**Hand-over: remote control robot puppy, after the visit to the toy brand**

The client sells toys under its own name and has them made under contract. It wants a remote-controlled puppy for children of three and up that crawls and rolls right over. Plan for 100,000 sets a year: puppy, hand remote and two toy bones to "feed" it.

**What it does.** Five commands: crawl, roll left, roll right, song, music. It crawls forward on hard floors at 0.15 m/s or more, with its forelegs visibly moving. Steering and reverse aren't wanted. A roll ends back on its feet, within 6 s on fresh cells. Forehead and back glow in several colours. The remote must work from any side in the same room.

**Size.** At rest the puppy stays within 250 x 140 x 150 mm (length, width, height), the remote within 110 x 60 x 35 mm. The whole set with cells weighs at most 550 g.

**Power.** AA cells to IEC 60086 (up to 14.5 x 50.5 mm), 4.5 V in the puppy and 3 V in the remote. One set should give four hours of play. Cells must be reachable only with a tool, and the fasteners must stay on their cover.

**Rough play.** It is used indoors and dry. Nose, ears, paws and tail each take a 90 N pull, and the back takes a 90 N push. A child will also twist a foreleg with 0.8 N m and the tail with 0.3 N m, and afterwards everything must still work. A finger caught by a moving foreleg may feel 10 N at most. EN 71-1 and EN 62115 apply.

**Making.** The contract maker assembles on benches with hand tools. It wants to test the puppy before the body is closed, and to be able to open it again.

**Design reasoning**

**1. What rolling over demands**

The set may weigh 550 g. With about 100 g for remote and bones, the puppy could reach 450 g, or 4.4 N. To tip it, I lift that weight at about 45 mm, half the body's width: 4.4 x 0.045 = 0.20 N m. My own estimate is 330 g, which needs 0.15 N m.

- *A weight that shifts inside.* To move the centre of gravity of 450 g by 45 mm, a 100 g weight must travel 450 x 45 / 100 = 203 mm. The body may be only 140 mm wide.
- *A lever that pushes on the floor.* The tail can do it. Its axis lies 44 mm up and its hooked tip sweeps about 87 mm, so it reaches the floor with 43 mm to spare.

I choose the tail. It turns endlessly both ways, so left and right rolls share one drive. Three cells lie low in the belly, centred 12 mm above the floor, and help to right the dog.

**2. The tail's drive**

A 130-size motor gives 1.5 mN m at 7,000 rpm. Four spur stages of module 0.5 (8:32, 10:36, 10:36, 10:40) make 207:1. At 65% efficiency that gives 1.5 x 207 x 0.65 = 0.20 N m at 34 rpm. A worm train of that ratio passes about 40%, or 0.12 N m, and couldn't lift even 330 g.

At stall the motor could put 7 x 207 x 0.65 = 0.94 N m into the gears, and a child can twist from the other end. So the last gear drives the shaft through eight 45° teeth under a 21 N spring. The clutch slips at 0.25 N m freshly greased and about 0.38 dry. The ring turns the shaft by two lugs that bear as far out as its teeth, at about 6.8 mm, because nearer the axis their friction could keep the ring from lifting.

A cam on the shaft closes a switch near upright. The controller times one turn, runs on to about 470°, then backs 110° to upright. At 203° a second that takes (470 + 110) / 203 = 2.9 s.

**3. Crawling: wheels do the work, paws do the show**

Legs that really walk would swing 22° at 60 mm, a 23 mm stroke. For 0.15 m/s they need 6.5 strokes a second. Instead, two 26 mm ribbed wheels and a 12 mm idler under the chest carry the dog, and the paws paddle clear of the floor.

A second 130-size motor drives a one-start worm on 25 teeth, then 12:24, so 50:1 and 140 rpm: π x 0.026 x 140 / 60 = 0.19 m/s. At 40% efficiency the axle gets 0.03 N m, or 2.3 N at the tread. A sprung dog clutch behind the worm wheel protects the train when the wheels are forced. One motor for both jobs would need a gear change, so I take two.

**4. Forelegs that can be forced and can't pinch**

The same 12-tooth pinion turns a 36-tooth gear and two 3.5 mm cranks, a quarter turn apart. Links rock 18.5 mm levers through 22° at 1.56 Hz.

- *Fingers.* Each acetal link is folded into a spring of about 1.2 N/mm. The crank's full 7 mm stroke gives 8.4 N in the link, so 8.4 x 18.5 / 22 = 7 N on a finger 22 mm from the shoulder's axis, and less further out.
- *Twisting.* A key on the leg's journal meets the trunk's boss 1° past the stroke, so most of the 0.8 N m goes into the trunk, and the link only stretches or bows.
- *Pulling.* 90 N sideways at the paw screw, 49 mm from the axis, is 4.4 N m. The hollow 12 mm journal has a section modulus of 156 mm³ at its root: 28 MPa in ABS.

**5. A shell built in one half**

The trunk splits down the middle, with the hind legs moulded on. Everything inside is laid into the right half and nothing inside is fastened to the left, so the dog can be tested open. Four posts enter tubes before the lip meets, and four screws close it. Two of those tubes pass through staples on the head, which is fixed because ears and paws leave no room for it to move.

- *Nose:* one screw from inside, with about 4.4 mm of full thread: 90 / (π x 2.3 x 4.4) = 2.8 MPa.
- *Ears:* a 2.4 x 9 mm tab with a head screw through it. Bearing stress is 90 / (2.3 x 2.4) = 16 MPa.
- *Back window:* a flange under the wall keeps it in, and two feet on trunk ribs take the push.
- *Tail:* closes on a 6 mm square with a cross screw. When bent, it bears on a 20 mm pad on the rump after 0.3 mm.

**6. Light, signal and supply**

Radio would work without a line of sight but adds a transmitter to approve in each market. I take infrared, with the receiver under the crown of the tinted back window, where it looks out over the rim. Past the head and the tail it relies on reflections in the room. Forehead lens and window are polycarbonate, with small pits inside that scatter the coloured LEDs. The model shows the puppy's boards as yet without LEDs, receiver or controller.

Both battery doors hook in with two tongues and close with one captive screw. A belly switch cuts the supply. Each motor has its own resettable fuse, and the controller ends a crawl after 10 s and a roll after 6 s. Leads are 28 AWG with keyed plugs. Cells and head lamps use three-pole plugs so they can't be swapped with a motor or the speaker. No lead crosses a moving joint, and the head's pair passes through a 6.5 mm hole in the neck.

**7. Making**

- *Shells, doors, wheels, bones:* injection-moulded ABS. 100,000 sets a year justify the moulds. Outer walls are mostly 1.8 mm, and most ribs and bosses have 0.6° of draft.
- *Gears and linkage:* moulded acetal against PA6, since unlike plastics wear less on each other. Only the tail motor's pinion and its wheel, the lightest loaded mesh of that train, are both acetal.
- *Axle and crank shaft:* headed steel wire with square ends, nickel-plated.
- *Battery contacts:* stamped 0.3 mm steel, nickel-plated. *Clutch springs:* coiled wire. *Key mat:* pressed silicone.
- *Bought:* motors, speaker, switches, LEDs, pins, clips, plugs, screws and cells.

**8. Assembly and service**

1. Press worm and pinion on the motors, and their gears on axle and crank shaft. Slide the double gears on their pins. Stack the clutches.
2. Lay the shafts in the left gearbox half, grease them and close it.
3. Fit contacts and switch to the tray, then gearbox, linkage, main board and plugs. The wheels go on last.
4. Build the head with nose, lens, lamps and ears.
5. Lay speaker, chassis, idler, head and window in the right trunk half. Plug in, test from a 4.5 V bench supply and close.
6. Screw on legs and tail, then load the cells.
7. Close the remote and glue the bones.

Everything except the bones and the gearbox opens with a screwdriver; to open the gearbox, the pressed-on wheels and cranks must be pulled off. The left wheel blocks the cells' plug, so to pull that plug the main board is unscrewed first.

**9. Check against the brief**

- Puppy's size: met, about 222 x 124 x 131 mm of 250 x 140 x 150. Remote: met, about 97 x 53 x 28 mm of 110 x 60 x 35, with emitter and keys.
- Mass: met by estimate, 330 + 95 + 5 = 430 g. To be weighed; it could come nearer 490 g.
- Speed: met by calculation on fresh cells, 0.19 m/s against 0.15; to be tested on used ones.
- Roll: 2.9 s by calculation. Landing on its feet is to be tested, also on weak cells.
- Five command keys, AA cells, 4.5 V and 3 V: met. Lights in several colours: to be tested through the purple panes. Remote from any side: to be tested.
- Four hours: to be tested. A 2 Ah cell at 0.5 A just gives 4 h, but the lamps' 0.06 A cut that to 3.6 h, and the speaker takes up to 0.2 A more. Less drain, or pauses agreed with the client, must make it up.
- Tool-only doors with captive screws: met, as a 5 mm washer keeps each screw in its 2.5 mm hole.
- 90 N on nose, ears and paws: to be tested. The nose's screw holds by calculation. Still to be worked out are the ears' tabs when pulled at the ear's lower end, the notch at the journals' roots, the head's staples and the legs' screws. Back: to be tested. Tail: to be tested, since a pull 38 mm above the axis puts 3.4 N m into its root, and one at the tip about 7; its square and cross screw must be sized for that.
- Twisted leg and tail: to be tested. The stop is there for the leg. A dry clutch slips only at 0.38 N m, so the tail's gears need a strength sum at 0.3.
- Finger force: 7 N by estimate, to be tested.
- EN 71-1 and EN 62115: to be tested.
- Testing before closing, and reopening: met; both shoulder screws and then four trunk screws free the left half, as the right leg hides one of the four.
- Benches and hand tools: screws, clips and glue suit them; the press fits are to be tried in a hand press.

Trade-offs I accept: the switch cap hangs 2.2 mm above the floor, so a deep carpet can stop the dog. Only gear friction holds the tail upright.

Still open: the tail's slip torque shifts with its grease, and each crank stays on its shaft by its press fit alone. Creep in the PA6 can loosen it, so its lasting grip has to be calculated, or a clip added.

design.py (build123d, millimetres) builds the pieces and their assembly, and ends with product, the parts list, where each made piece names the folder of its shop programs. Its other words: bodies: what moves as one, the first standing still; joins: how the copies of a body hold; joints: a tree, each at 0 in the pose drawn; holds_by: the pair that keeps a setting, or hand, or load; flexible: thin and springy; stops: copies that meet at the end of a range; loops: pins that close a linkage; couples: gears, screws, belts and cables; followers: pushed along until they touch; rolls: how it runs on the floor; cables: drawn only; order: each copy with the way it comes from, and how far; show: about six seconds of the product at work; set: formed after fitting; along: threaded on before the wire is fixed; beside: lies by the product; bends: pressed aside as the other moves; yearly: how many are made in a year; spec: the ratings, loads, sizes and flows of such a product; drives: what moves each axis. Part 1 of 3:

FILE: design.py
"""Crawling and roll-over puppy with its infrared remote and two bones. The dog faces -x; its left side is -y."""

import math
from collections import namedtuple
from functools import cache

from build123d import *


# ---------------------------------------------------------------- outer shapes
# A skin is lofted through rows that pull it like the points of a spline. A row is (xa, za, xb, zb, half width, pear, y, lean, dish):
# two opposite points of the side outline, the half width between them, how much narrower it is toward a, the y of the outline,
# how much of the width lies to the left of it, and the depth of a hollow down its middle.
# ends: 1 closes that end round. full: 2 is an ellipse, 3 nearly square, on the side of a and of b.
Skin = namedtuple("Skin", "rows ends full sideways", defaults=(False,))
HEAD = Skin(((-66, -13, -68, -35, 18), (-54, -5, -60, -47, 29, 0.05), (-60, 25, -43, -51, 34, 0.2), (-41, 38, -41, -52, 39, 0.05),
             (-25, 40, -25, -53, 42, 0.05), (-11, 38, -11, -52, 39, 0.05), (4, 23, 4, -33, 36, 0.05)), (1, 0), (2.3, 2.3))
NOSE = Skin(((-75, -18, -75, -30, 7), (-69, -11, -69, -35, 14), (-54, -10, -54, -36, 15)), (1, 0), (2, 2))
TRUNK = Skin(((-84, 68, -84, 24, 30), (-62, 75, -62, -2, 37), (-34, 77, -34, -3, 38), (-5, 91, -5, -3, 40), (21, 89, 21, -2, 43),
              (44, 66, 44, 4, 30)), (0, 1), (2.5, 2.9))
EAR = Skin(((-92, 79, -76, 80, 11, 0, -31), (-95, 68, -71, 67, 13, 0, -34, 0, 0.2), (-96, 55, -64, 54, 14, 0, -36, 0, 0.2),
            (-99, 42, -63, 43, 16, 0, -35), (-92, 34, -75, 33, 13, 0, -34)), (1, 1), (2.7, 2.7))
LEG_OUT, LEG_WALL = 48, 2  # the plane in which a foreleg's halves meet, and their wall
LEG = Skin(((-63, 47, -51, 45, 7, 0, -LEG_OUT, -0.1), (-67, 35, -47, 27, 8.5, 0, -LEG_OUT, -0.1), (-78, 28, -67, 16, 8.5, 0, -LEG_OUT, -0.1),
            (-91, 27, -86, 10, 9.5, 0, -LEG_OUT), (-105, 36, -102, 9, 13, 0, -LEG_OUT, 0.2), (-118, 31, -115, 17, 9.5, 0, -LEG_OUT, 0.2)), (1, 1), (2.3, 2.3))
TAIL = Skin(((28, 55, 28, 33, 11), (47, 56, 54, 32, 11), (64, 63, 80, 46, 10), (68, 84, 86, 85, 9), (48, 110, 58, 121, 8), (15, 120, 15, 135, 7.5),
             (-16, 116, -20, 127, 5.5)), (0, 1), (2, 2))
# Haunch and hind paw grow sideways out of the trunk: (out, rear x, out, front x, half height, 0, middle z).
HAUNCH = Skin(((-3, 38, -3, -17, 29, 0, 49), (27, 37, 27, -15, 27, 0, 48), (44, 36, 44, -4, 27, 0, 47), (52, 25, 52, 5, 15, 0, 46)), (0, 1), (2.1, 2.1), True)
HIND_PAW = Skin(((-3, 36, -3, -27, 14, 0, 19.7), (27, 35, 27, -24, 13, 0, 19.7), (44, 32, 44, -15, 12, 0, 19.5), (54, 18, 54, -7, 9, 0, 17)), (0, 1), (2.5, 2.5), True)

# ---------------------------------------------------------------- shells
WALL, THIN, DRAFT = 1.8, 1.5, 0.6  # outer shells, inner mouldings
LIP, LIP_IN, REBATE_IN = 1.3, 0.97, 0.87  # the step that locates two halves: height, and depth under the skin
PILOT, CLEAR, WELL, POST, TUBE, FLOOR = 1.8, 2.5, 4.8, 4.6, 7.0, 2.0  # bosses for 2.3 mm tapping screws
SPIGOT, GUIDE = 3.5, 0.5  # each post of the trunk enters its tube so far, before the lip meets its rebate; the larger lead-ins
PANE_PILOT = 1.95  # wider in PC
BELLY_Z = 5
NECK_X, NECK_Z, HEAD_TILT, NECK_GAP = -60.5, 52, 20, 0.05  # the head's own origin lies on its flat back
HEAD_SPLIT = (HEAD.rows[3][0] + 4 * HEAD.rows[4][0] + HEAD.rows[5][0]) / 6  # its widest section
HEAD_SCREWS = [(-29, 4), (29, 4), (-15, -27), (15, -27)]  # y, z on the head; the first two also hold the ears
STAPLES, STAPLE_Y, STAPLE_EYE, STAPLE_D = [(7, 15), (6, -27)], (-1, 6.5), 7.4, 10.6  # x, z on the head: two tubes of the right trunk half pass through them
NECK_HOLE_Z, NECK_HOLE_D = -4, 6.5
EAR_TAB = (2.4, 9, 24.5)  # thick, wide, and how near the middle it reaches
NOSE_Z, NOSE_SEAT, NOSE_PAD = -23, -65, -61.5
LENS = [(0, 7), (9, 10.5), (14.5, 16), (16, 22.5), (12, 29), (0, 33)]  # half of the forehead lens, y and z on the head
WINDOW_X, WINDOW_A, WINDOW_B, WINDOW_FOOT = 2, 34, 28, 74  # the back window, an ellipse from above
PANE_PROUD, PANE_GAP, PANE_FLANGE, PANE_DRAFT = 0.4, 0.15, 2.5, 0.02
PRISM_PITCH, PRISM_W, PRISM_DEEP = 2.5, 2.1, 0.45  # the grid of prisms in the inner face of both panes
HEAD_LAMP_X, HEAD_LAMP_Z, BACK_LAMP_Z, LENS_LEG_Y = -35, 18, 77, 13  # faces of the lamp board and of the receiver board
TOE_R, TOE_DEEP = 2.4, 0.5  # shallow, so that the paws leave their moulds
FORE_TOES = [((-105, -53, 23), 2), ((-104, -55.5, 23), 24), ((-100, -54, 23), 58)]  # a point inside the paw, and the groove's way from straight ahead
HIND_TOES = [((0, -38, 18), 12), ((0, -40, 18), 36), ((1, -41, 18), 58)]
SHOULDER, SHOULDER_OUT = (-58, 36), 37.4  # x, z of the forelegs' axis, and where their hubs begin
LEG_JOURNAL, LEG_HUB, LEG_IN = 12, 14.6, 22.3  # 90 N on a paw, 4.4 N m, bends the journal with 28 MPa; where it ends in the trunk
LEG_KEY, STOP_PLAY = (4, 7.7, 24.5), 1  # width, reach and inner end of the key that stops a forced leg, so many degrees past its stroke, with 31 MPa
SHOULDER_BOSS = (17.4, 1, 40)  # its diameter, and how far and which way it lies off the axis, to hold the key's way
PAW_SCREW = (-105, 23)
TAIL_Z, TAIL_ROOT = 44, 44.5
TAIL_PIN_X, TAIL_FLOOR, TAIL_SCREWS = 52, 4, [(73, 82), (18, 125)]  # on the right side
RUMP_SCREWS = [(28, 63), (36.5, 22)]  # on the right side
SPEAKER, SPEAKER_D, SPEAKER_OUT = (-29, 44), 29, 27  # behind a grille in the right flank
IDLER, IDLER_D, IDLER_W = (-69.2, 6), 12, 6
RUMP_BEARING_X, RUMP_PAD, RUMP_GAP = 40.3, 20, 0.3  # a pulled or bent tail bears on the rump, between its root and the shaft's cam

# ---------------------------------------------------------------- battery bays, for AA cells to IEC 60086 (14.5 x 50.5 at most)
CELL_D, CELL_L, CELL_PITCH = 14.3, 50.3, 15.8
BAY_L, BAY_H, DIVIDER_H, DOOR_T, DOOR_CUP = 56.5, 15, 10.5, 1.5, 1.8
DOOR_TONGUE, DOOR_LEDGE, DOOR_RIB = (6, 2, 2.4), 2, (1.2, 3.4)  # width, thickness and length of a tongue on the door; the ledge under it; width and height of a rib
KEEPER_D, KEEPER_T = 5, 0.4  # the washer that keeps a door's screw captive
STRIP_T, CONTACT_W, CONTACT_H, CONTACT_R, CONTACT_BACK, CONTACT_Z = 0.3, 14, 12.6, 0.5, 0.8, 2.3
BUTTON_D, BUTTON_H = 3.4, 0.8  # the plus pole bears on a rigid button
HOOK_W, HOOK_L, HOOK_ROOT, HOOK_ANGLES = 1.6, 2.3, 5.6, (90, 210, 330)  # three lanced hooks hold a spring's first coil
COIL_D, COIL_WIRE = (9, 5), 0.6  # the conical spring at each minus pole: 3.7 to 5 N on cells of 49.2 to 50.5, and the ribs stop a cell before it is flat
TAG_W, TAG_L, TAG_HOLE, TAG_R, TAG_SINK = 3, 2.8, 1, 0.3, 0.4  # each tag passes through the roof and is folded over it, into a recess
TAG_FOLD = {1: 60, 2: 90}  # by the cells that a contact spans: a tag that takes a lead stands off for the iron
BAY_X, TRAY_Z, RIM = -30, 3, 1.2
TRAY_TOP, LUG_H, LUG_L, LUG_OUT = 12, 2, 8, 3
DOOR_SCREW_X, DOOR_END = 20.5, 25.5
TONGUE_END, TONGUE_HALF, SWITCH_X, SWITCH_Z, SWITCH_PITCH, SWITCH_TRAVEL = 36, 13, 31, 9, 15, 3
LEAD_FORKS = [(15, -20, 2), (-40, -21, 1)]  # x, y and how many leads each keeps clear of the linkage
CASE_EAR = (-10.5, 15.8, 27)  # where the gearbox is screwed to the tray

# ---------------------------------------------------------------- drives
MODULE, PRESSURE, SHIFT, BACKLASH, MESH_PLAY = 0.5, 20, 0.3, 0.05, 0.05
PIN_D, RUN, PRESS, LEAD_IN, PIN_END = 2, 0.2, 0.03, 0.3, 0.3  # a round pressed bore sits on a straight knurl; the room at each end of a pin
AXLE_D, AXLE_SQUARE, CRANK_SHAFT_D, CRANK_SQUARE, COLLAR = 2.5, 1.9, 3, 2.2, (1.5, 1)  # both shafts have square ends, and a collar so much wider and so long
PRESS_D = PIN_D - PRESS
CRANK_PRESS = 0.1  # only its fit keeps a crank on its shaft, and PA6 swells in room air
WHEEL_D, WHEEL_W, WHEEL_RIBS, RIB_H, AXLE_L, WHEEL_GRIP = 26, 5.5, 26, 0.8, 62, 5
WHEEL_HUB, STUB_AXLE, BUMP_GAP = 5.2, 4, 0.45  # when the dog is leant on, each wheel's stub meets a rib before the axle yields
AXLE = (8.5, WHEEL_D / 2)
WORM_X, WORM_D, WORM_L = 1.2, 5, 12
WORM_WHEEL, CRAWL_PINION, AXLE_GEAR, CRANK_GEAR = 25, 12, 24, 36  # 50:1 to the wheels, 75:1 to the cranks
CRANK_WAY, CRANK_R, CRANK_TOP, LEVER_R, LINK_L = 15, 3.5, -25, 18.5, 73.5
CASE_IN = 11
CASE_OUT = CASE_IN + THIN
CRANK_OUT, LINK_OUT, LEVER_OUT, LINK_T, CRANK_PIN, EYE_D = 12.8, 16.6, 19.2, 2.4, 4.6, 8
CRANK_SHAFT_L, CRANK_HUB, LINK_RIB = 32, (3.6, 5.6), (1.6, 2.4)  # where the gear's hub begins, and its diameter; width and height of the rib
LINK_SPRING = (38, 7, 7.5, 2, 1.5)  # where the link's folds begin, their number, height, radius and thickness: 1.2 N/mm
LEVER_T, LEVER_HUB, LEVER_HEEL, LINK_W, SLEEVE_D, STUB_FLATS, STUB_END, SHOULDER_FLOOR = 2.8, 11, (4.5, 7), 4, 7.4, 5.8, 45, 3
PIVOT_D, PIVOT_PIN, PIVOT_END, PIVOT_ARM = 7, 4.4, 25, 2.5  # each half of the gearbox has an arm with a pin, which holds its lever on the shoulder's axis
TAIL_TRAIN = [(8, 32), (10, 36), (10, 36), (10, 40)]  # 207:1
# Along each double gear: where its hub begins, and both ends of its wheel and of its pinion.
CLUSTERS = [(-11.7, -7.5, -4.5, -4.5, 2.8), (-0.8, -0.5, 2.5, 2.5, 6.8), (2.9, 3.1, 6.4, 13.8, 20.8)]
PINION_X, AXLE_GEAR_Y, CRANK_GEAR_Y, HUB_END, HUB_D = (-9.5, -4), (4.6, 7.6), (7.6, 10.4), 10.8, 4.6
LONG_PIN, SHORT_PIN, WORM_PIN_L, IDLER_PIN_L = (-15.5, 40), (-2.4, 12), 28, 18  # where they begin, and how long they are
JOURNAL_D, SQUARE, SEAT_D = 8, 6, 5
CRAWL_MOTOR_X, TAIL_MOTOR_X = -1, -13.5
MOTOR_L, MOTOR_D, MOTOR_FLATS, MOTOR_BOSSES, MOTOR_SHAFT, MOTOR_TAG_Y = 25, 20, 15, (6, 10), 9.5, 6.8  # a 130-size motor
# Along the tail shaft: its front end, clip, washer, gear, clutch teeth, ring, spring, flange, journal and rear end.
SHAFT_X, CLIP_X, WASHER_X, GEAR_X, CLUTCH_X, RING_X, SPRING_X, FLANGE_X, JOURNAL_X, SHAFT_END = 9.8, 12.6, 13.3, 14.3, 20.3, 21.3, 24.3, 31.8, 33.3, 57
CLUTCH_TEETH, CLUTCH_D, FLANGE_D, DOG_H = 8, (12, 16), 12, 0.9
CUP_IN, CUP_END, CUP_LUG = 12.4, 32.2, (4, 5.6, 7.7, 30.2)  # the ring's cup; width, inner and outer reach, and front end of the shaft's two lugs in its slots
# 21 N, and 26 over the teeth. Teeth and lugs both bear at a radius of 6.8: the clutch slips at 0.25 N m freshly greased (friction 0.1), 0.3 at 0.15, and 0.38 dry (0.2).
SPRING = {"wire": 1.0, "outer": 10.5, "active_coils": 2.5, "free_length": 12, "fitted_length": FLANGE_X - SPRING_X}
CAM_X, CAM_LIFT, CAM_NOSE, CAM_FLANK = (37.4, RUMP_BEARING_X), 1.4, 2, 40  # its lobe points down when the tail is upright, and shuts the switch over 10 degrees each way
PARK, PARK_SIZE, PARK_FOOT, PARK_STROKE = (38.5, 35.4), (3, 6.3, 5), (8.3, 1), 2.2  # the parking switch: x and z of its top, its body, its flange and its stroke
# Along the crawl pinion: retainer, worm wheel's hub, both ends of its teeth, and both faces of the pinion's flange.
RETAINER_Y, WORM_HUB_Y, WORM_WHEEL_Y, DOG_FLANGE_Y = -8.3, -2.6, (-1.5, 1.5), (2.5, 3.7)
CRAWL_TEETH, CRAWL_CLUTCH_D, CRAWL_SLEEVE, RETAINER_SEAT = 6, (7, 10.4), 5.4, 4
CRAWL_SPRING = {"wire": 0.6, "outer": 7.2, "active_coils": 3, "free_length": 8.7, "fitted_length": round(WORM_HUB_Y - RETAINER_Y, 1)}  # 6 N over the teeth: it slips at 0.03 N m
CASE_LUG = {-1: 7, 1: 2.5}
CASE_SCREWS = [(-35, 34.1, 1), (-24, 58.4, -1), (30, 56.8, -1), (33, 31, 1)]  # x, z, and whether the case lies above or below

# ---------------------------------------------------------------- boards
BOARD_T, BOARD_HOLE = 1.2, 2.6
MAIN, MAIN_AT, MAIN_OUT, MAIN_HOLES, MAIN_REST = (46, 32), (0, 47), 22.5, [(-5, 12.5), (19.5, -3)], (-2, -2)  # on three posts of the gearbox's left half
# JST PH and SH sockets: width, depth, height, pitch, poles, and how far the mouth lies inside the board's edge.
Jack = namedtuple("Jack", "wide deep high pitch poles inset")
PH2, SH2, SH4, PLUG_GRIP = Jack(5.9, 7.6, 4.8, 2, 2, 0.15), Jack(4, 4.25, 2.9, 1, 2, 0.8), Jack(6, 4.25, 2.9, 1, 4, 0.8), 2
# The cells and the head lamps use the outer pins of three, so that they can't be swapped with a motor or the speaker.
PH3, SH3 = PH2._replace(wide=PH2.wide + PH2.pitch, poles=3), SH2._replace(wide=SH2.wide + SH2.pitch, poles=3)
# Each socket's kind, the way its mouth faces on the main board (0 is up, -90 to the rear), and its place along that edge.
SOCKETS = {"cells": (PH3, 180, 3), "crawl motor": (PH2, 180, 11), "tail motor": (PH2, 180, 18.5),
           "parking switch": (SH2, -90, -7), "speaker": (SH2, 0, -11.5), "head lamp": (SH3, 0, -18), "window": (SH4, 0, 3)}
LAMP, LAMP_PITCH, LAMP_PADS, LEAD_D = (47, 11), 40, [(-4, -3), (4, -3)], 0.9
RECEIVER, RECEIVER_PADS = (47, 17), [(x, -6) for x in (-6, -2, 2, 6)]  # the board under the back window

# ---------------------------------------------------------------- remote and bones; the remote lies along x, its emitter at -x
REMOTE = [(-46.8, 0), (-47.4, 6), (-48, 13), (-45.5, 20), (-39, 25), (-30, 26.4), (-21, 24.6), (-12, 22.8), (0, 22.5), (14, 22.5), (28, 22.4),
          (39, 20.8), (45.5, 15.5), (47.8, 8), (48, 0)]
REMOTE_H, REMOTE_SPLIT, REMOTE_ROUND, REMOTE_BACK_ROUND = 26, 20, 5, 3
KEYS_X, KEY_ROUND, KEY_RING, KEY_SPAN, KEY_CORNER, KEY_PROUD = -18, 17, (11.2, 18.6), 70, 3, 1.6
KEY_FLANGE, KEY_FLANGE_T = 0.8, 0.95
INDICATOR, INDICATOR_Z, EMITTER_X = (-38.5, -9), 21.8, -43.9
REMOTE_BAY_X, REMOTE_DOOR_END, REMOTE_DOOR_SCREW = 2, 41, 36.6
REMOTE_SCREWS, BAY_SCREW_X = [(-38, -15.5), (-38, 15.5)], 22
REMOTE_BOARD = (-43.4, 14, 19.5)  # from, to, half width
MAT_W, MAT_T, MAT_PEG, DOME_D, DOME_H, PILL_D = 36, 0.8, 14, 7.6, 2.5, 3.6
PILL_T, PILL_GAP, KEY_TRAVEL = 0.5, 0.6, 0.9  # a pill meets its pads 0.3 before the key's stroke ends
REMOTE_PADS = [(11, -7.8), (11, 7.8)]
REMOTE_AT, BONES_AT = (-176, 26, -113), [(-134, -4, -50), (-144, -31, -28)]  # x, y and angle on the floor
BONE = [(23.4, 0), (24.6, 3), (24.8, 6.5), (22.2, 10), (17.8, 10.2), (13.8, 7.4), (8, 5.7), (0, 5.4)]  # a quarter of its outline
BONE_T, BONE_ROUND, BONE_CREASE = 8, 3.2, (16, 0.35)  # the crease between two knuckles: where it begins, and its depth
BONE_WALL, BONE_PEG_X, BONE_PEG = 1.3, 17, 2.4


def centres(*teeth):
    return MODULE * sum(teeth) / 2 + MESH_PLAY


def polar(at, reach, angle):
    return (at[0] + reach * math.cos(math.radians(angle)), at[1] + reach * math.sin(math.radians(angle)))


def lever_angle(crank_angle):
    """Where the link puts a leg's lever, from +x toward +z."""
    dx, dz = (c - s for c, s in zip(polar(CRANK, CRANK_R, crank_angle), SHOULDER))
    far = math.hypot(dx, dz)
    return math.degrees(math.atan2(dz, dx) + math.acos((far**2 + LEVER_R**2 - LINK_L**2) / (2 * far * LEVER_R)))


LEAN = math.tan(math.radians(DRAFT))
WORM_PIN = (AXLE[0], AXLE[1] + centres(CRAWL_PINION, AXLE_GEAR))
WORM_Z = WORM_PIN[1] + centres(WORM_WHEEL) + WORM_D / 2
CRANK = polar(WORM_PIN, centres(CRAWL_PINION, CRANK_GEAR), CRANK_WAY)
CRANK_ANGLES = {-1: CRANK_TOP + 90, 1: CRANK_TOP}  # by the sign of y: the cranks stand a quarter turn apart
LEVER_ANGLES = {side: lever_angle(angle) for side, angle in CRANK_ANGLES.items()}
LONG_PIN_Z = TAIL_Z + centres(*TAIL_TRAIN[3])
SHORT_PIN_Z = LONG_PIN_Z - centres(*TAIL_TRAIN[1])
TAIL_MOTOR_Z = LONG_PIN_Z - centres(*TAIL_TRAIN[0])
BAY_Z = TRAY_Z + DOOR_T
TRAY_FRONT, TRAY_REAR = BAY_X - BAY_L / 2 - THIN - DOOR_LEDGE - 1, DOOR_END + RIM
PLATE_X = BAY_L / 2 - CONTACT_BACK  # the back of a contact, from the bay's middle
COIL_L = 2 * (PLATE_X - STRIP_T) - BUTTON_H - CELL_L
CELL_Y, TAG_ROOT = BAY_H / 2 - CONTACT_Z, BAY_H + THIN - TAG_SINK - CONTACT_Z - TAG_R + 0.05  # up a contact: the cell's axis, and where the tag's fold begins
LEG_SWING = [pick(lever_angle(angle) for angle in range(360)) for pick in (min, max)]
TRAY_HALF = 1.5 * CELL_PITCH - 0.3 + THIN + RIM
TRAY_LUGS = [(-46, TRAY_HALF), (-16, TRAY_HALF), (SWITCH_X, TONGUE_HALF)]
WHEEL_OUT = TRAY_HALF + 0.7
AXLE_SHAFT = (AXLE_D, AXLE_L, AXLE_SQUARE, AXLE_L / 2 - WHEEL_GRIP, AXLE_GEAR_Y[0])
CRANK_SHAFT = (CRANK_SHAFT_D, CRANK_SHAFT_L, CRANK_SQUARE, CRANK_OUT, CRANK_HUB[0])
STUB_AXLE_END = WHEEL_OUT + WHEEL_W + 3.9
REMOTE_BOARD_Z = REMOTE_SPLIT - 0.25 - BOARD_T
ON_HEAD = Location((NECK_X, 0, NECK_Z), (0, HEAD_TILT, 0))
NECK_SCREWS = [((ON_HEAD * Pos(x, 0, z)).position.X, (ON_HEAD * Pos(x, 0, z)).position.Z) for x, z in STAPLES]
FLAT, SIDE, FRONT = Plane.XY, Plane.XZ, Plane.YZ  # heights on SIDE run to the dog's left, on FRONT toward its tail


# ================================================================ skins
@cache
def row_at(skin, t):
    """The section at t (0 to 1) along a skin: middle x and z, pear, y, lean, dish, half outline in x and z, half width."""
    rows = [(*r, 0, 0, 0, 0)[:9] for r in skin.rows]
    rows = [((xa + xb) / 2, (za + zb) / 2, *form, (xa - xb) / 2, (za - zb) / 2, half) for xa, za, xb, zb, half, *form in rows]

    def past(last, before, closed):
        return [(*last[:6], 0, 0, 0), (*last[:6], *(-v for v in last[6:]))] if closed else [tuple(2 * a - b for a, b in zip(last, before))]

    rows = [*past(rows[0], rows[1], skin.ends[0])[::-1], *rows, *past(rows[-1], rows[-2], skin.ends[1])]
    k = min(max(int(t * (len(rows) - 3)), 0), len(rows) - 4)
    f = t * (len(rows) - 3) - k
    pulls = ((1 - f) ** 3, 3 * f**3 - 6 * f**2 + 4, -3 * f**3 + 3 * f**2 + 3 * f + 1, f**3)
    return [sum(p * v for p, v in zip(pulls, column)) / 6 for column in zip(*rows[k:k + 4])]


def skin_point(skin, t, turn):
    x, z, pear, y, lean, dish, hx, hz, half = row_at(skin, t)
    c, s = math.cos(math.radians(turn)), math.sin(math.radians(turn))
    power = (skin.full[0] * (1 + c) + skin.full[1] * (1 - c)) / 2
    reach = (abs(c) ** power + abs(s) ** power) ** (-1 / power)
    u, v = reach * c, reach * s
    x, y, z = x + hx * u, y + half * v * (1 - pear * u - lean * v - dish * math.exp(-5 * (u - 0.1) ** 2)), z + hz * u
    return Vector(z, -x, y) if skin.sideways else Vector(x, y, z)


@cache
def skin_ring(skin, t, count=28, step=0.002):
    """Points round the section at t, each with its outward normal."""
    turns = [90 + 360 * k / count for k in range(count)]
    points = [skin_point(skin, t, a) for a in turns]
    normals = [(skin_point(skin, t + step, a) - skin_point(skin, t - step, a)).cross(skin_point(skin, t, a + 1) - skin_point(skin, t, a - 1)).normalized() for a in turns]
    way = math.copysign(1, sum(n.dot(p - points[k - count // 2]) for k, (p, n) in enumerate(zip(points, normals))))
    return [(p, n * way) for p, n in zip(points, normals)]


def stations(skin):
    spans = len(skin.rows) - 1 + sum(skin.ends)
    first, last = (0.1 * closed / spans for closed in skin.ends)
    return [first + (1 - first - last) * k / (4 * spans) for k in range(4 * spans + 1)]


def closed_spline(points, seam=3):
    """A smooth ring through the points, in two unequal edges so that a loft can't twist."""
    count = len(points)
    way = lambda k: (points[(k + 1) % count] - points[k - 1]) * (2 / 3) - (points[(k + 2) % count] - points[k - 2]) / 12
    return Wire([Edge.make_spline([points[k % count] for k in range(a, b + 1)], [way(a) / step, way(b % count) / step], parameters=[step * k for k in range(b - a + 1)], scale=False)
                 for a, b, step in ((0, seam, 1), (seam, count, 2))])


@cache
def body(skin, wall=0.0):
    """The solid inside a skin, or inside a wall of that thickness under it."""
    rings = [[p - n * wall for p, n in skin_ring(skin, t)] for t in stations(skin)]
    for ring in (rings[0], rings[-1]):
        quarter, middle = len(ring) // 4, sum(ring, Vector()) / len(ring)
        normal = (ring[0] - ring[2 * quarter]).cross(ring[quarter] - ring[3 * quarter]).normalized()
        ring[:] = [p - normal * (p - middle).dot(normal) for p in ring]
    return Solid.make_loft([closed_spline(ring) for ring in rings])


def outline_ring(outline, inset, z=0):
    """A closed outline, given anticlockwise, moved inward and lifted."""
    points = [Vector(x, y, z) for x, y in outline]
    inward = [Vector(0, 0, 1).cross((points[(k + 1) % len(points)] - p).normalized() + (p - points[k - 1]).normalized()).normalized() for k, p in enumerate(points)]
    return closed_spline([p + way * inset for p, way in zip(points, inward)])


def pillow(outline, flat, rise, radius, rim, wall=0.0):
    """A solid on that outline: a flat face at z = flat, an edge rounded over rise and radius, and a drafted side to z = rim."""
    way = math.copysign(1, rim - flat)
    arc = [(flat + way * (rise - (rise - wall) * math.cos(a)), radius - (radius - wall) * math.sin(a)) for a in (math.radians(11 * k) for k in range(9))]
    rings = [outline_ring(outline, inset + 2 * LEAN * abs(rim - z), z) for z, inset in arc]
    return Solid.make_loft(rings).fuse(Solid.make_loft([rings[-1], outline_ring(outline, wall, rim)], ruled=True))


def toe(skin, inside, way, top=75, bottom=-50):
    """The groove between two toes: it runs down over the paw and fades out at both ends."""
    ahead, path = Vector(-math.cos(math.radians(way)), -math.sin(math.radians(way)), 0), []
    for k in range(7):
        angle = math.radians(top + (bottom - top) * k / 6)
        ray = ahead * math.cos(angle) + Vector(0, 0, math.sin(angle))
        point, normal = min((h for h in body(skin).find_intersection_points(Axis(inside, ray)) if (h[0] - inside).dot(ray) > 0), key=lambda h: (h[0] - inside).length)
        path.append(point + normal * (TOE_R + (0.3 if k in (0, 6) else -TOE_DEEP)))
    with BuildPart() as groove:
        with BuildLine() as line:
            Spline(*path)
        with BuildSketch(Plane(path[0], x_dir=(line.line % 0).cross(ahead.cross(Vector(0, 0, 1))).cross(line.line % 0), z_dir=line.line % 0)):
            Circle(TOE_R)
        sweep()
    return groove.part


# ================================================================ moulding features
def post(plane, at, d, root, tip):
    """A round boss, or the steel of a round well: d across at its tip, and wider toward its root by the draft."""
    way = plane.z_dir * math.copysign(1, root - tip)
    return Solid.make_cone(d / 2, d / 2 + abs(root - tip) * LEAN, abs(root - tip), Plane(plane.from_local_coords((*at, tip)), z_dir=way))


def bore(plane, at, d, start, end):
    return Solid.make_cylinder(d / 2, abs(end - start), Plane(plane.from_local_coords((*at, min(start, end))), z_dir=plane.z_dir))


def lead_in(plane, at, d, mouth, end, size=LEAD_IN):
    """The chamfer at the mouth of a hole that runs toward end."""
    way = math.copysign(1, end - mouth)
    return Solid.make_cone(d / 2 + size + 0.1, d / 2 - 0.2, size + 0.3, Plane(plane.from_local_coords((*at, mouth - way * 0.1)), z_dir=plane.z_dir * way))


def pilot(plane, at, mouth, end, d=PILOT):
    """The cored hole in which a tapping screw cuts its thread."""
    return post(plane, at, d - 2 * abs(end - mouth) * LEAN, mouth, end).fuse(lead_in(plane, at, d, mouth, end))


def drafted(plane, face, root, tip, draft=DRAFT):
    """A rib, block or pocket with that outline at its root, which narrows toward its tip by the draft."""
    solid = Solid.extrude(Pos(0, 0, root) * face, (0, 0, tip - root))
    if draft:
        solid = solid.draft([side for side in solid.faces() if abs(side.normal_at().Z) < 0.5], Plane((0, 0, root), z_dir=(0, 0, tip - root)), draft)
    return plane.location * solid


def prism(plane, corners, root, tip, r=0.0, draft=DRAFT):
    face = Face(Wire.make_polygon(corners))
    return drafted(plane, face.fillet_2d(r, face.vertices()) if r else face, root, tip, draft)


def block(plane, x0, x1, y0, y1, root, tip, r=0.0, draft=DRAFT):
    return prism(plane, [(x0, y0), (x1, y0), (x1, y1), (x0, y1)], root, tip, r, draft)


def between(plane, start, end):
    """All that lies between two heights."""
    return block(plane, -200, 200, -200, 200, start, end, draft=0)


def screw_well(plane, at, joint, outside, floor=FLOOR):
    """The well and clearance hole of a screw that bears on a floor above the joint."""
    way = math.copysign(1, outside - joint)
    return [post(plane, at, WELL, outside, joint + way * floor), bore(plane, at, CLEAR, joint - way, joint + way * (floor + 1))]


def on(plane, at, height, angle=0, flip=False):
    """A place for a piece whose own z runs with the plane's heights, or against them."""
    return plane.location * Pos(*at, height) * Rot(0, 0, angle) * Rot(180 * flip, 0, 0)


# ================================================================ trunk
def trunk_bounds(wall, root):
    """What lies behind the neck and above the flat belly."""
    neck = lambda z: (NECK_X + (z - NECK_Z) * math.tan(math.radians(HEAD_TILT)) + (NECK_GAP + wall) / math.cos(math.radians(HEAD_TILT)), z)
    return prism(SIDE, [neck(BELLY_Z + wall), (70, BELLY_Z + wall), (70, 110), neck(110)], root, 70)


@cache
def trunk_body(wall=0.0):
    """The left half of trunk, haunch and hind paw in one; a room reaches past the middle."""
    with BuildPart() as half:
        paw = body(HIND_PAW, wall) if wall else body(HIND_PAW) - [toe(HIND_PAW, *groove, top=62) for groove in HIND_TOES]
        add([limb & trunk_bounds(wall, -2.5 if wall else 0) for limb in (body(TRUNK, wall), body(HAUNCH, wall), paw)])
    return half.part


def window_prism(grow=0.0, foot=68):
    with BuildPart() as upright:
        for z in (foot, 100):
            with BuildSketch(FLAT.offset(z)):
                with Locations((WINDOW_X, 0)):
                    Ellipse(*(half + grow + (80 - z) * PANE_DRAFT for half in (WINDOW_A, WINDOW_B)), rotation=180)
        loft(ruled=True)
    return upright.part


@cache
def trunk_openings():
    """The windows that meet the middle plane: back window, belly, wheel slot, idler slot and tail bearing."""
    gap = 0.15
    belly = [(TRAY_FRONT - gap - LEAN * (TRAY_HALF + 3), 3), (TRAY_FRONT - gap, -TRAY_HALF - gap), (TRAY_REAR + gap, -TRAY_HALF - gap),
             (TRAY_REAR + gap + LEAN * (TRAY_HALF - TONGUE_HALF), -TONGUE_HALF - gap), (TONGUE_END + gap, -TONGUE_HALF - gap), (TONGUE_END + gap + LEAN * (TONGUE_HALF + 3), 3)]
    return [window_prism(), prism(FLAT, belly, 0, TRAY_TOP + 0.1, r=1.5, draft=0),
            post(SIDE, AXLE, WHEEL_D + 1.6, -3, WHEEL_OUT + WHEEL_W + 0.8), block(SIDE, IDLER[0] - IDLER_D / 2 - 0.6, TRAY_FRONT + 3, -1, IDLER_D + 0.6, -3, IDLER_W / 2 + 0.3, r=4),
            bore(FRONT, (0, TAIL_Z), JOURNAL_D + 0.25, 36, 50)]


def neck_slot(side):
    """The slot in the chest that takes the head's staples and leads."""
    reach = 0.15 - STAPLE_Y[0] if side < 0 else 0.15 + STAPLE_Y[1]
    return ON_HEAD * block(SIDE, -3, 2.4, STAPLES[1][1] - STAPLE_D / 2 - 0.2, STAPLES[0][1] + STAPLE_D / 2 + 0.2, -3, reach)


def idler_seat():
    end = IDLER_PIN_L / 2 + PIN_END
    return post(SIDE, IDLER, PIN_D + 0.02, 0, end).fuse(lead_in(SIDE, IDLER, PIN_D + 0.1, IDLER_W / 2 + 0.3, end, GUIDE))


def shoulder_boss(root, tip, grow=0.0):
    d, *off = SHOULDER_BOSS
    return post(SIDE, polar(SHOULDER, *off), d + grow, root, tip)


def shoulder_bore():
    """The bearing of a leg's journal, and the way of its key, whose two flanks are the leg's stops."""
    wide, reach, end = LEG_KEY
    low, high = LEG_SWING[0] - STOP_PLAY, LEG_SWING[1] + STOP_PLAY
    flank = lambda r, angle, way: polar(polar(SHOULDER, r, angle), wide / 2, angle + way * 90)
    corners = [flank(3, low, -1), flank(reach + 0.2, low, -1), *(polar(SHOULDER, reach + 0.5, low + (high - low) * k / 2) for k in range(3)), flank(reach + 0.2, high, 1), flank(3, high, 1)]
    d, face = LEG_JOURNAL + 0.25, SHOULDER_OUT - 0.3
    return [post(SIDE, SHOULDER, d, 40, LEG_IN - 1), prism(SIDE, corners, end - 0.5, 40, draft=-DRAFT), bore(SIDE, SHOULDER, LEG_HUB + 2, face, 45),
            lead_in(SIDE, SHOULDER, d, LEG_IN, face, GUIDE), lead_in(SIDE, SHOULDER, d + 0.3, face, LEG_IN)]


def speaker_screws():
    return [(SPEAKER[0] + way * (SPEAKER_D / 2 + 2.1), SPEAKER[1]) for way in (-1, 1)]


def grille():
    return [SPEAKER, *(polar(SPEAKER, 4.6, 60 * k) for k in range(6)), *(polar(SPEAKER, 8, 30 + 60 * k) for k in range(6))]


def trunk_half(side):
    """Built on the left; the right half is mirrored afterwards."""
    screws = NECK_SCREWS + RUMP_SCREWS
    bump, wheel = AXLE[1] + STUB_AXLE / 2 + BUMP_GAP, WHEEL_OUT + WHEEL_W + 1
    with BuildPart() as room:
        add(trunk_body(WALL))
        with_ribs = [shoulder_boss(45, LEG_IN), block(SIDE, RUMP_BEARING_X, 48, TAIL_Z - 6.3, TAIL_Z + 6.3, 30, -3),
                     block(SIDE, WINDOW_X - 5, WINDOW_X + 5, WINDOW_FOOT - 1.4, WINDOW_FOOT + 0.1, 40, WINDOW_B + 0.5),
                     block(SIDE, WINDOW_X - 0.7, WINDOW_X + 0.7, WINDOW_FOOT - 5.5, WINDOW_FOOT - 0.7, 42, WINDOW_B + 1),
                     block(SIDE, AXLE[0] - 0.85, AXLE[0] + 0.85, bump - 23 * LEAN, bump + 16, wheel + 23, wheel)]
        for x, out in TRAY_LUGS:  # each lug of the tray lies between two ribs
            half = 0.6 + 30 * LEAN
            with_ribs += [block(SIDE, x - LUG_L / 2, x + LUG_L / 2, z - half, z + half, out + 30.3, out + 0.3) for z in (TRAY_TOP - LUG_H - 0.65, TRAY_TOP + 0.65)]
        if side < 0:
            with_ribs += [post(SIDE, at, POST, 60, -3) for at in screws]
            with_ribs += [ON_HEAD * block(SIDE, 0, x, z - 0.9, z + 0.9, 45, SPIGOT - LIP + 0.5) for x, z in STAPLES]  # they tie the two front posts to the chest
        else:
            with_ribs += [post(SIDE, at, TUBE, 60, -1) for at in screws]
            with_ribs += [ON_HEAD * block(SIDE, 0, x, z - 3.3, z + 3.3, 45, STAPLE_Y[1] + 0.7) for x, z in STAPLES]  # they tie the two front tubes to the chest
            with_ribs += [post(SIDE, SPEAKER, SPEAKER_D + 3, 50, SPEAKER_OUT + 0.5) - post(SIDE, SPEAKER, SPEAKER_D - 2.6, 0, 50)]
            with_ribs += [post(SIDE, at, POST + 0.4, 50, SPEAKER_OUT) for at in speaker_screws()]
        add(with_ribs, mode=Mode.SUBTRACT)
    with BuildPart() as half:
        add(trunk_body())
        add([shoulder_boss(32, SHOULDER_OUT - 0.3, -1) & trunk_bounds(0, 0), post(SIDE, IDLER, 6.6, 0, 11)])
        add(bore(FRONT, (0, TAIL_Z), RUMP_PAD, RUMP_BEARING_X, TAIL_ROOT) & block(SIDE, 30, TAIL_ROOT - RUMP_GAP, 20, 70, 0, RUMP_PAD))
        if side < 0:
            add(body(TRUNK, LIP_IN) & trunk_bounds(LIP_IN, -2.5) & between(SIDE, -LIP, 0))
        else:
            add(body(TRUNK, REBATE_IN) & trunk_bounds(REBATE_IN, -2.5) & between(SIDE, -1, LIP), mode=Mode.SUBTRACT)
        add(room.part, mode=Mode.SUBTRACT)
        add([*trunk_openings(), neck_slot(side)], mode=Mode.SUBTRACT)
        holes = [*shoulder_bore(), idler_seat()]
        if side < 0:
            holes += [pilot(SIDE, at, -LIP, 8) for at in screws]
        else:
            mouth = LIP - SPIGOT
            add([post(SIDE, at, TUBE - 0.04, LIP + 0.5, mouth) for at in screws])
            holes += [h for at in screws for h in (*screw_well(SIDE, at, LIP, 60), post(SIDE, at, POST + 0.15, mouth - 1, LIP), lead_in(SIDE, at, POST + 0.2, mouth, LIP, GUIDE))]
            holes += [bore(SIDE, SPEAKER, SPEAKER_D + 0.3, SPEAKER_OUT - 1, SPEAKER_OUT + 2.5), *(bore(SIDE, at, 2, 30, 50) for at in grille())]
            holes += [pilot(SIDE, at, SPEAKER_OUT, SPEAKER_OUT + 6.7) for at in speaker_screws()]
        add(holes, mode=Mode.SUBTRACT)
        if side > 0:
            mirror(about=SIDE, mode=Mode.REPLACE)
    return half.part


def make_left_trunk():
    return trunk_half(-1)


def make_right_trunk():
    return trunk_half(1)


def pane(skin, upright, flange, apex):
    """A clear moulding that fills an opening in a shell, stands a little proud, and has a flange under the wall.
    A cone from apex, a plane that faces the opening, blunts the flange's lower edge."""
    under = body(skin, WALL + 0.1)
    rim = (upright(flange + 0.6) & under).faces().sort_by(Axis(apex.origin, apex.z_dir))[-1].outer_wire()
    rays = [apex.to_local_coords(rim @ (k / 40)) for k in range(40)]
    cone = apex.location * Solid.make_loft([closed_spline([ray * (z / ray.Z) for ray in rays]) for z in (12, 56)], ruled=True)
    with BuildPart() as clear:
        add(upright(flange) & under & cone)
        add(upright(-PANE_GAP) & body(skin, -PANE_PROUD))
        add(body(skin, WALL + 1.45), mode=Mode.SUBTRACT)
        add(upright(-WALL) & body(skin, WALL - PANE_PROUD), mode=Mode.SUBTRACT)
    return clear.part


def prisms(skin, upright, facing, posts):
    """The square pits in a pane's inner face, which scatter the light. facing: a plane under the pane, with the grid's middle as its origin."""
    margin = PRISM_PITCH * 0.7
    inner, field, pits = body(skin, WALL - PANE_PROUD), upright(-WALL - margin), []
    for spot in GridLocations(PRISM_PITCH, PRISM_PITCH, 25, 21).local_locations:
        start = facing.from_local_coords(spot.position)
        if start.Y > -0.1 and all(math.dist(tuple(spot.position)[:2], place) > r + margin for place, r in posts):
            hits = [hit for hit in inner.find_intersection_points(Axis(start, facing.z_dir)) if (hit[0] - start).dot(facing.z_dir) > 0]
            for at, normal in hits[:1]:
                if normal.dot(facing.z_dir) > 0.55 and field.is_inside(at):
                    seat = Plane(at - normal * 0.06, x_dir=facing.x_dir - normal * normal.dot(facing.x_dir), z_dir=normal)
                    pit = seat.location * Rot(90, 0, 0) * Pos(-PRISM_W / 2, 0, -PRISM_W / 2) * Solid.make_wedge(PRISM_W, PRISM_DEEP, PRISM_W, *[PRISM_W / 2] * 4)
                    pits += [pit, pit.mirror(SIDE)] if start.Y > 0.1 else [pit]
    return pits


def lamp_screws():
    return [way * LAMP_PITCH / 2 for way in (-1, 1)]


def smooth_window():
    with BuildPart() as window:
        add(pane(TRUNK, lambda grow: window_prism(grow, 52), PANE_FLANGE, Plane((-10, 0, 38))))
        feet = [block(FLAT, WINDOW_X - 4, WINDOW_X + 4, way * (WINDOW_B - 0.6), way * (WINDOW_B + 2.1), 85, WINDOW_FOOT) for way in (-1, 1)]
        feet = [foot.chamfer(GUIDE, None, foot.faces().sort_by(Axis.Z)[0].edges()) for foot in feet]
        add([foot & body(TRUNK, WALL + 0.8) for foot in feet])  # they stand on a rib in each half of the trunk
        add([post(FLAT, (WINDOW_X + x, 0), POST, 95, BACK_LAMP_Z) & body(TRUNK, 0.5) for x in lamp_screws()])
        add([pilot(FLAT, (WINDOW_X + x, 0), BACK_LAMP_Z, BACK_LAMP_Z + 5.4, PANE_PILOT) for x in lamp_screws()], mode=Mode.SUBTRACT)
    return window.part


def window_prisms():
    return prisms(TRUNK, window_prism, Plane((WINDOW_X, 0, 50)), [((x, 0), POST / 2) for x in lamp_screws()])


def make_back_window():
    with BuildPart() as window:
        add(smooth_window())
        add(window_prisms(), mode=Mode.SUBTRACT)
    return window.part


# ================================================================ head
# The head is fast on the trunk: the ears lie close to the shoulders, and the paws pass close by the cheeks.
def lens_prism(grow=0.0):
    """The drop-shaped outline of the forehead lens, along the head's axis."""
    middle, size = (LENS[0][1] + LENS[-1][1]) / 2, LENS[-1][1] - LENS[0][1]
    with BuildPart() as upright:
        for x in (-29, -73):
            wider = 1 + 2 * (grow + (x + 50) * PANE_DRAFT) / size
            half = [(y * wider, middle + (z - middle) * wider) for y, z in LENS]
            with BuildSketch(FRONT.offset(x)):
                with BuildLine():
                    Spline(*half, *((-y, z) for y, z in half[-2::-1]))
                make_face()
        loft(ruled=True)
    return upright.part


def ear_tab(side, grow=0.0, reach=45, above=0.0):
    thick, wide, inner = EAR_TAB
    x, z = HEAD_SPLIT + LIP - thick / 2, HEAD_SCREWS[0][1]
    half = thick / 2 + (reach - HEAD_SCREWS[1][0]) * LEAN
    return block(SIDE, x - half, x + half + above, z - wide / 2 - grow, z + wide / 2 + grow, -side * reach, -side * (inner - grow))


def nose_seat():
    return bore(FRONT, (0, NOSE_Z), POST + 0.7, -70, NOSE_SEAT)


def make_head_front():
    # Eyes, brows and mouth are printed, and left off.
    with BuildPart() as room:
        add(body(HEAD, WALL))
        add([post(FRONT, at, POST, -70, HEAD_SPLIT + 3) for at in HEAD_SCREWS], mode=Mode.SUBTRACT)
        add([post(FRONT, (y, HEAD_LAMP_Z), POST - 0.2, -70, HEAD_LAMP_X) for y in lamp_screws()], mode=Mode.SUBTRACT)
        add(post(FRONT, (0, NOSE_Z), 7.5, -70, NOSE_PAD), mode=Mode.SUBTRACT)
    with BuildPart() as front:
        add(body(HEAD) & between(FRONT, -80, HEAD_SPLIT))
        add(body(HEAD, LIP_IN) & between(FRONT, HEAD_SPLIT, HEAD_SPLIT + LIP))
        add(room.part, mode=Mode.SUBTRACT)
        add([lens_prism(), *(ear_tab(side, 0.15, above=1) for side in (-1, 1))], mode=Mode.SUBTRACT)
        add([pilot(FRONT, at, HEAD_SPLIT + LIP, HEAD_SPLIT - 9) for at in HEAD_SCREWS], mode=Mode.SUBTRACT)
        add([pilot(FRONT, (y, HEAD_LAMP_Z), HEAD_LAMP_X, HEAD_LAMP_X - 8) for y in lamp_screws()], mode=Mode.SUBTRACT)
        add([nose_seat(), bore(FRONT, (0, NOSE_Z), CLEAR, -70, NOSE_PAD)], mode=Mode.SUBTRACT)
    return front.part


def staple_outline(x, z, d, root):
    """A tongue with a round end about a tube of the trunk, seen from the side."""
    with BuildPart() as tongue:
        with BuildSketch(SIDE):
            with BuildLine():
                Polyline((x, z + d / 2), (root, z + d / 2 + 0.12), (root, z - d / 2 - 0.12), (x, z - d / 2))
                ThreePointArc((x, z - d / 2), (x + d / 2, z), (x, z + d / 2))
            make_face()
        extrude(amount=10, both=True)
        add([block(FRONT, *STAPLE_Y, z - d, z + d, -1, x + d) + block(FRONT, *STAPLE_Y, z - d, z + d, -1, -5, draft=0)], mode=Mode.INTERSECT)
    return tongue.part


def staple(x, z):
    return staple_outline(x, z, STAPLE_D, -1)


def staple_eye(x, z):
    """The way for a tube of the trunk through a staple. It is open through the head's back, so the core forms it."""
    return staple_outline(x, z, STAPLE_EYE, -4)


def make_head_back():
    with BuildPart() as room:
        add(body(HEAD, WALL) & between(FRONT, -40, -WALL))
        add([post(FRONT, at, TUBE, 0, HEAD_SPLIT - 1) for at in HEAD_SCREWS], mode=Mode.SUBTRACT)
    with BuildPart() as back:
        add(body(HEAD) & between(FRONT, HEAD_SPLIT, 0))
        add(body(HEAD, REBATE_IN) & between(FRONT, HEAD_SPLIT - 1, HEAD_SPLIT + LIP), mode=Mode.SUBTRACT)
        add(room.part, mode=Mode.SUBTRACT)
        add([staple(*at) for at in STAPLES])
        add([staple_eye(*at) for at in STAPLES], mode=Mode.SUBTRACT)
        add([ear_tab(-1, 0.15), ear_tab(1, 0.15), bore(FRONT, (sum(STAPLE_Y) / 2, NECK_HOLE_Z), NECK_HOLE_D, -3, 1)], mode=Mode.SUBTRACT)
        add([h for at in HEAD_SCREWS for h in screw_well(FRONT, at, HEAD_SPLIT + LIP, 1)], mode=Mode.SUBTRACT)
    return back.part


def make_forehead_lens():
    with BuildPart() as lens:
        add(pane(HEAD, lens_prism, PANE_FLANGE / 2, Plane((-15, 0, 12), z_dir=(-1, 0, 0))))
        # Two legs reach the lamp board, which holds the lens in
        add([post(FRONT, (y, HEAD_LAMP_Z), 2.4, -70, HEAD_LAMP_X - 0.05) & body(HEAD, 0.5) for y in (-LENS_LEG_Y, LENS_LEG_Y)])
        facing = Plane((-25, 0, HEAD_LAMP_Z), x_dir=(0, 1, 0), z_dir=(-1, 0, 0))
        add(prisms(HEAD, lens_prism, facing, [((y, 0), 1.4) for y in (-LENS_LEG_Y, LENS_LEG_Y)]), mode=Mode.SUBTRACT)
    return lens.part


def make_nose():
    with BuildPart() as nose:
        add(body(NOSE))
        add(body(NOSE, WALL) + between(FRONT, -56, -50), mode=Mode.SUBTRACT)
        add(Pos(-0.12, 0, 0) * body(HEAD), mode=Mode.SUBTRACT)
        add(post(FRONT, (0, NOSE_Z), POST + 0.4, NOSE.rows[0][0] + 1.2, NOSE_SEAT))
        add(pilot(FRONT, (0, NOSE_Z), NOSE_SEAT, NOSE.rows[0][0] + 1.6), mode=Mode.SUBTRACT)
    return nose.part


def cheek():
    """The head as the left ear sees it, with a hair of play."""
    return Pos(0, -0.15, 0) * body(HEAD)


def ear_body(wall=0.0):
    return ON_HEAD.inverse() * body(EAR, wall)


@cache
def make_left_ear():
    with BuildPart() as ear:
        add(ear_body())
        add([ear_body(WALL), cheek()], mode=Mode.SUBTRACT)
        add(ear_tab(-1, reach=50) & (ear_body(0.5) + between(SIDE, 20, 39)))  # the tab passes between the head's halves
        add(bore(FRONT, HEAD_SCREWS[0], CLEAR, HEAD_SPLIT - 3, HEAD_SPLIT + 3), mode=Mode.SUBTRACT)
    return ear.part


def make_right_ear():
    return mirror(make_left_ear(), SIDE)


# ================================================================ forelegs and tail
def leg_stub(plane, grow, root, step):
    """A lever's sleeve: round as far as the step, then with the two flats by which it turns its leg."""
    half = (STUB_FLATS + grow) / 2
    return post(plane, (0, 0), SLEEVE_D + grow, root, STUB_END) & (between(plane, root, step) + block(plane, -6, 6, -half, half, root, STUB_END))


def leg_axis():
    """The left shoulder's axis, with x along its lever."""
    return Plane(on(SIDE, SHOULDER, 0, LEVER_ANGLES[-1]))


@cache
def make_left_leg_outer():
    with BuildPart() as outer:
        add(body(LEG) & between(SIDE, LEG_OUT, 80))
        add([toe(LEG, *groove) for groove in FORE_TOES], mode=Mode.SUBTRACT)
        add(body(LEG, LIP_IN) & between(SIDE, LEG_OUT - LIP, LEG_OUT))
        add(body(LEG, LEG_WALL) - [post(SIDE, SHOULDER, TUBE, 70, 40), post(SIDE, PAW_SCREW, POST, 70, 40)], mode=Mode.SUBTRACT)
        add([*screw_well(SIDE, SHOULDER, LEG_OUT - LIP, 70, SHOULDER_FLOOR), pilot(SIDE, PAW_SCREW, LEG_OUT - LIP, LEG_OUT + 9)], mode=Mode.SUBTRACT)
    return outer.part


@cache
def make_left_leg_inner():
    with BuildPart() as inner:
        add(body(LEG) & between(SIDE, 20, LEG_OUT))
        wide, reach, end = LEG_KEY
        draft, tip = (45 - end) * LEAN, LEG_IN + 0.3
        add([post(SIDE, SHOULDER, LEG_HUB, 45.5, SHOULDER_OUT), post(SIDE, SHOULDER, LEG_JOURNAL, SHOULDER_OUT, tip)])
        chamfer(inner.faces().sort_by(Axis.Y)[-1].edges(), GUIDE)
        add(block(leg_axis(), 4.6, reach + draft, -wide / 2 - draft, wide / 2 + draft, 45, end, r=0.5))
        add(body(LEG, REBATE_IN) & between(SIDE, LEG_OUT - LIP, LEG_OUT + 1), mode=Mode.SUBTRACT)
        add(body(LEG, LEG_WALL) - [post(SIDE, SHOULDER, 10.6, 30, 50), post(SIDE, PAW_SCREW, TUBE, 30, 50)], mode=Mode.SUBTRACT)
        add([leg_stub(leg_axis(), 0.1, LEG_IN, SHOULDER_OUT + 0.3), lead_in(SIDE, SHOULDER, SLEEVE_D + 0.55, tip, STUB_END)], mode=Mode.SUBTRACT)
        add([bore(SIDE, SHOULDER, CLEAR, 40, 50), *screw_well(SIDE, PAW_SCREW, LEG_OUT - LIP, 30)], mode=Mode.SUBTRACT)
    return inner.part


def make_right_leg_outer():
    return mirror(make_left_leg_outer(), SIDE)


def make_right_leg_inner():
    return mirror(make_left_leg_inner(), SIDE)

def tail_bounds(wall, root, tip=20):
    """All but the stub that the skin has ahead of the tail's flat root."""
    x = TAIL_ROOT + wall
    return prism(SIDE, [(x, 20), (100, 20), (100, 150), (-40, 150), (-40, 90), (x, 90)], root, tip)


def tail_socket():
    """The room of the tail shaft's square."""
    return block(SIDE, TAIL_ROOT - 2, SHAFT_END + 0.5, TAIL_Z - SQUARE / 2 - 0.1, TAIL_Z + SQUARE / 2 + 0.1, -3, SQUARE / 2)


def tail_half(side):
    pin = (TAIL_PIN_X, TAIL_Z)
    with BuildPart() as room:
        add(body(TAIL, WALL) & tail_bounds(WALL, -3))
        add([block(SIDE, TAIL_ROOT, SHAFT_END, TAIL_Z + z - 0.8, TAIL_Z + z + 0.8, 12, -3) for z in (-3.6, 3.6)], mode=Mode.SUBTRACT)
        add([post(SIDE, at, POST if side < 0 else TUBE, 12, -3) for at in TAIL_SCREWS], mode=Mode.SUBTRACT)
        add(block(SIDE, TAIL_PIN_X - 2.3, TAIL_PIN_X + 2.3, TAIL_Z - 3.6, TAIL_Z + 3.6, 12, -3) if side < 0 else post(SIDE, pin, TUBE, 12, -3), mode=Mode.SUBTRACT)
    with BuildPart() as half:
        add(body(TAIL) & tail_bounds(0, 0))
        if side < 0:
            add(body(TAIL, LIP_IN) & tail_bounds(LIP_IN, -3) & block(SIDE, -5, 100, 0, 150, -LIP, 0, draft=0))  # the lip stops short of the tip
        else:
            add(body(TAIL, REBATE_IN) & tail_bounds(REBATE_IN, -3) & between(SIDE, -1, LIP), mode=Mode.SUBTRACT)
        add(room.part, mode=Mode.SUBTRACT)
        add(tail_socket(), mode=Mode.SUBTRACT)
        if side < 0:
            add([pilot(SIDE, pin, SQUARE / 2, 9.7), *(pilot(SIDE, at, -LIP, 5.8) for at in TAIL_SCREWS)], mode=Mode.SUBTRACT)
        else:
            add([*screw_well(SIDE, pin, SQUARE / 2, 15, TAIL_FLOOR), *(h for at in TAIL_SCREWS for h in screw_well(SIDE, at, LIP, 15, THIN))], mode=Mode.SUBTRACT)
            mirror(about=SIDE, mode=Mode.REPLACE)
    return half.part


def make_left_tail():
    return tail_half(-1)


def make_right_tail():
    return tail_half(1)


# ================================================================ battery bays
# A bay's own origin lies in the middle of its mouth, on the door's inner face; the cells lie along x, and the door hooks in at -x.
def cell_rows(cells):
    return [(k - (cells - 1) / 2) * CELL_PITCH for k in range(cells)]


def bay_half(cells):
    return cells * CELL_PITCH / 2 - 0.3


def end_contacts(cells):
    """End of the bay and y of the two contacts that carry the leads: plus, then minus."""
    return [(1, cell_rows(cells)[0]), ((-1) ** cells, cell_rows(cells)[-1])]


def bridge_contacts(cells):
    return [(-(-1) ** k, y + CELL_PITCH / 2) for k, y in enumerate(cell_rows(cells)[:-1])]


def contact_place(end, y):
    return Plane((end * PLATE_X, y, CONTACT_Z), x_dir=(0, -end, 0), z_dir=(-end, 0, 0)).location


def coil_places(cells):
    """A spring stands at each cell's minus end."""
    return [contact_place(-(-1) ** k, y) * Pos(0, CELL_Y, STRIP_T) for k, y in enumerate(cell_rows(cells))]


def cell_places(cells):
    return [on(FRONT, (y, BAY_H / 2), -(-1) ** k * (PLATE_X - STRIP_T - COIL_L), flip=k % 2) for k, y in enumerate(cell_rows(cells))]


def door_plate(cells, end, grow, root, tip):
    half = bay_half(cells) + THIN + grow
    with BuildPart() as plate:
        with BuildSketch(FLAT.offset(root)) as outline:
            with Locations(((end - BAY_L / 2 - THIN) / 2, 0)):
                Rectangle(end + BAY_L / 2 + THIN + 2 * grow, 2 * half)
            fillet(outline.vertices().group_by(Axis.X)[-1], 5 + grow)
        extrude(amount=tip - root)
    return plate.part


def bay_box(cells, screw_x):
    """What a bay adds to a shell: its box, and the boss of the door's screw."""
    x, y = BAY_L / 2 + THIN, bay_half(cells) + THIN
    return [block(FLAT, -x, x, -y, y, 0, BAY_H + THIN, r=0.8), bore(FLAT, (screw_x, 0), TUBE + 2.8, 0, 3.4), post(FLAT, (screw_x, 0), POST, 3.4, 7.8)]


def tongue_windows():
    """Open from above, over the ledges on which the door's tongues lie."""
    x, half = -BAY_L / 2 - THIN, DOOR_TONGUE[0] / 2 + 0.3
    return [block(FLAT, x - DOOR_LEDGE - 0.1, x + 0.1, y - half, y + half, 9, -0.1) for y in cell_rows(2)]


def tongue_pockets():
    half = DOOR_TONGUE[0] / 2 + 0.2
    return [block(FLAT, -BAY_L / 2 - THIN, -BAY_L / 2 + 0.3, y - half, y + half, 0, CONTACT_Z, draft=0) for y in cell_rows(2)]


def tag_slots(cells):
    """A slot through the roof for each tag, and the recess into which it is folded."""
    half, top = TAG_W / 2 + 0.2, BAY_H + THIN
    cuts = [(PLATE_X - STRIP_T - TAG_R, BAY_H), (PLATE_X - STRIP_T - TAG_R - TAG_L - 0.3, top - TAG_SINK)]
    return [block(FLAT, way * x, way * (PLATE_X + 0.5), y - half, y + half, z, top + 0.2, draft=0) for way in (-1, 1) for y in cell_rows(cells) for x, z in cuts]


def bay_rooms(cells, end, screw_x):
    """All that is hollow from below: the cells' room with its ribs, the door's recess, the tongues' and the screw's pockets."""
    half, front = bay_half(cells), PLATE_X - STRIP_T - 0.05
    with BuildPart() as room:
        add(block(FLAT, -BAY_L / 2, BAY_L / 2, -half, half, 0, BAY_H))
        ribs = [block(FLAT, -front + 0.5, front - 0.5, y - 0.62, y + 0.62, BAY_H, BAY_H - DIVIDER_H) for _, y in bridge_contacts(cells)]
        for way in (-1, 1):  # a contact stands between two ribs behind it and two before its edges
            rib = lambda x0, x1, y0, y1: block(FLAT, way * x0, way * x1, y0, y1, BAY_H, CONTACT_Z + 0.2)
            ribs += [rib(PLATE_X, BAY_L / 2 + 1, y + dy - 0.7, y + dy + 0.7) for y in cell_rows(cells) for dy in (-3.5, 3.5)]
            ribs += [rib(front - 1.25, front, side * (half - 1.7), side * (half + 1)) for side in (-1, 1)]
            ribs += [rib(front - 1.25, front, y - 2, y + 2) for _, y in bridge_contacts(cells)]
            ribs += [rib(front - 0.5, BAY_L / 2 + 1, y - 0.65, y + 0.65) for bridged, y in bridge_contacts(cells) if bridged != way]
        add(ribs, mode=Mode.SUBTRACT)
        add(door_plate(cells, end, 0, -DOOR_T - 1, 0))
        add(tongue_pockets())
        add([bore(FLAT, (screw_x, 0), TUBE + 0.4, 0, DOOR_CUP + KEEPER_T), pilot(FLAT, (screw_x, 0), DOOR_CUP + KEEPER_T, 8.2)])
        add(tag_slots(cells))
    return room.part
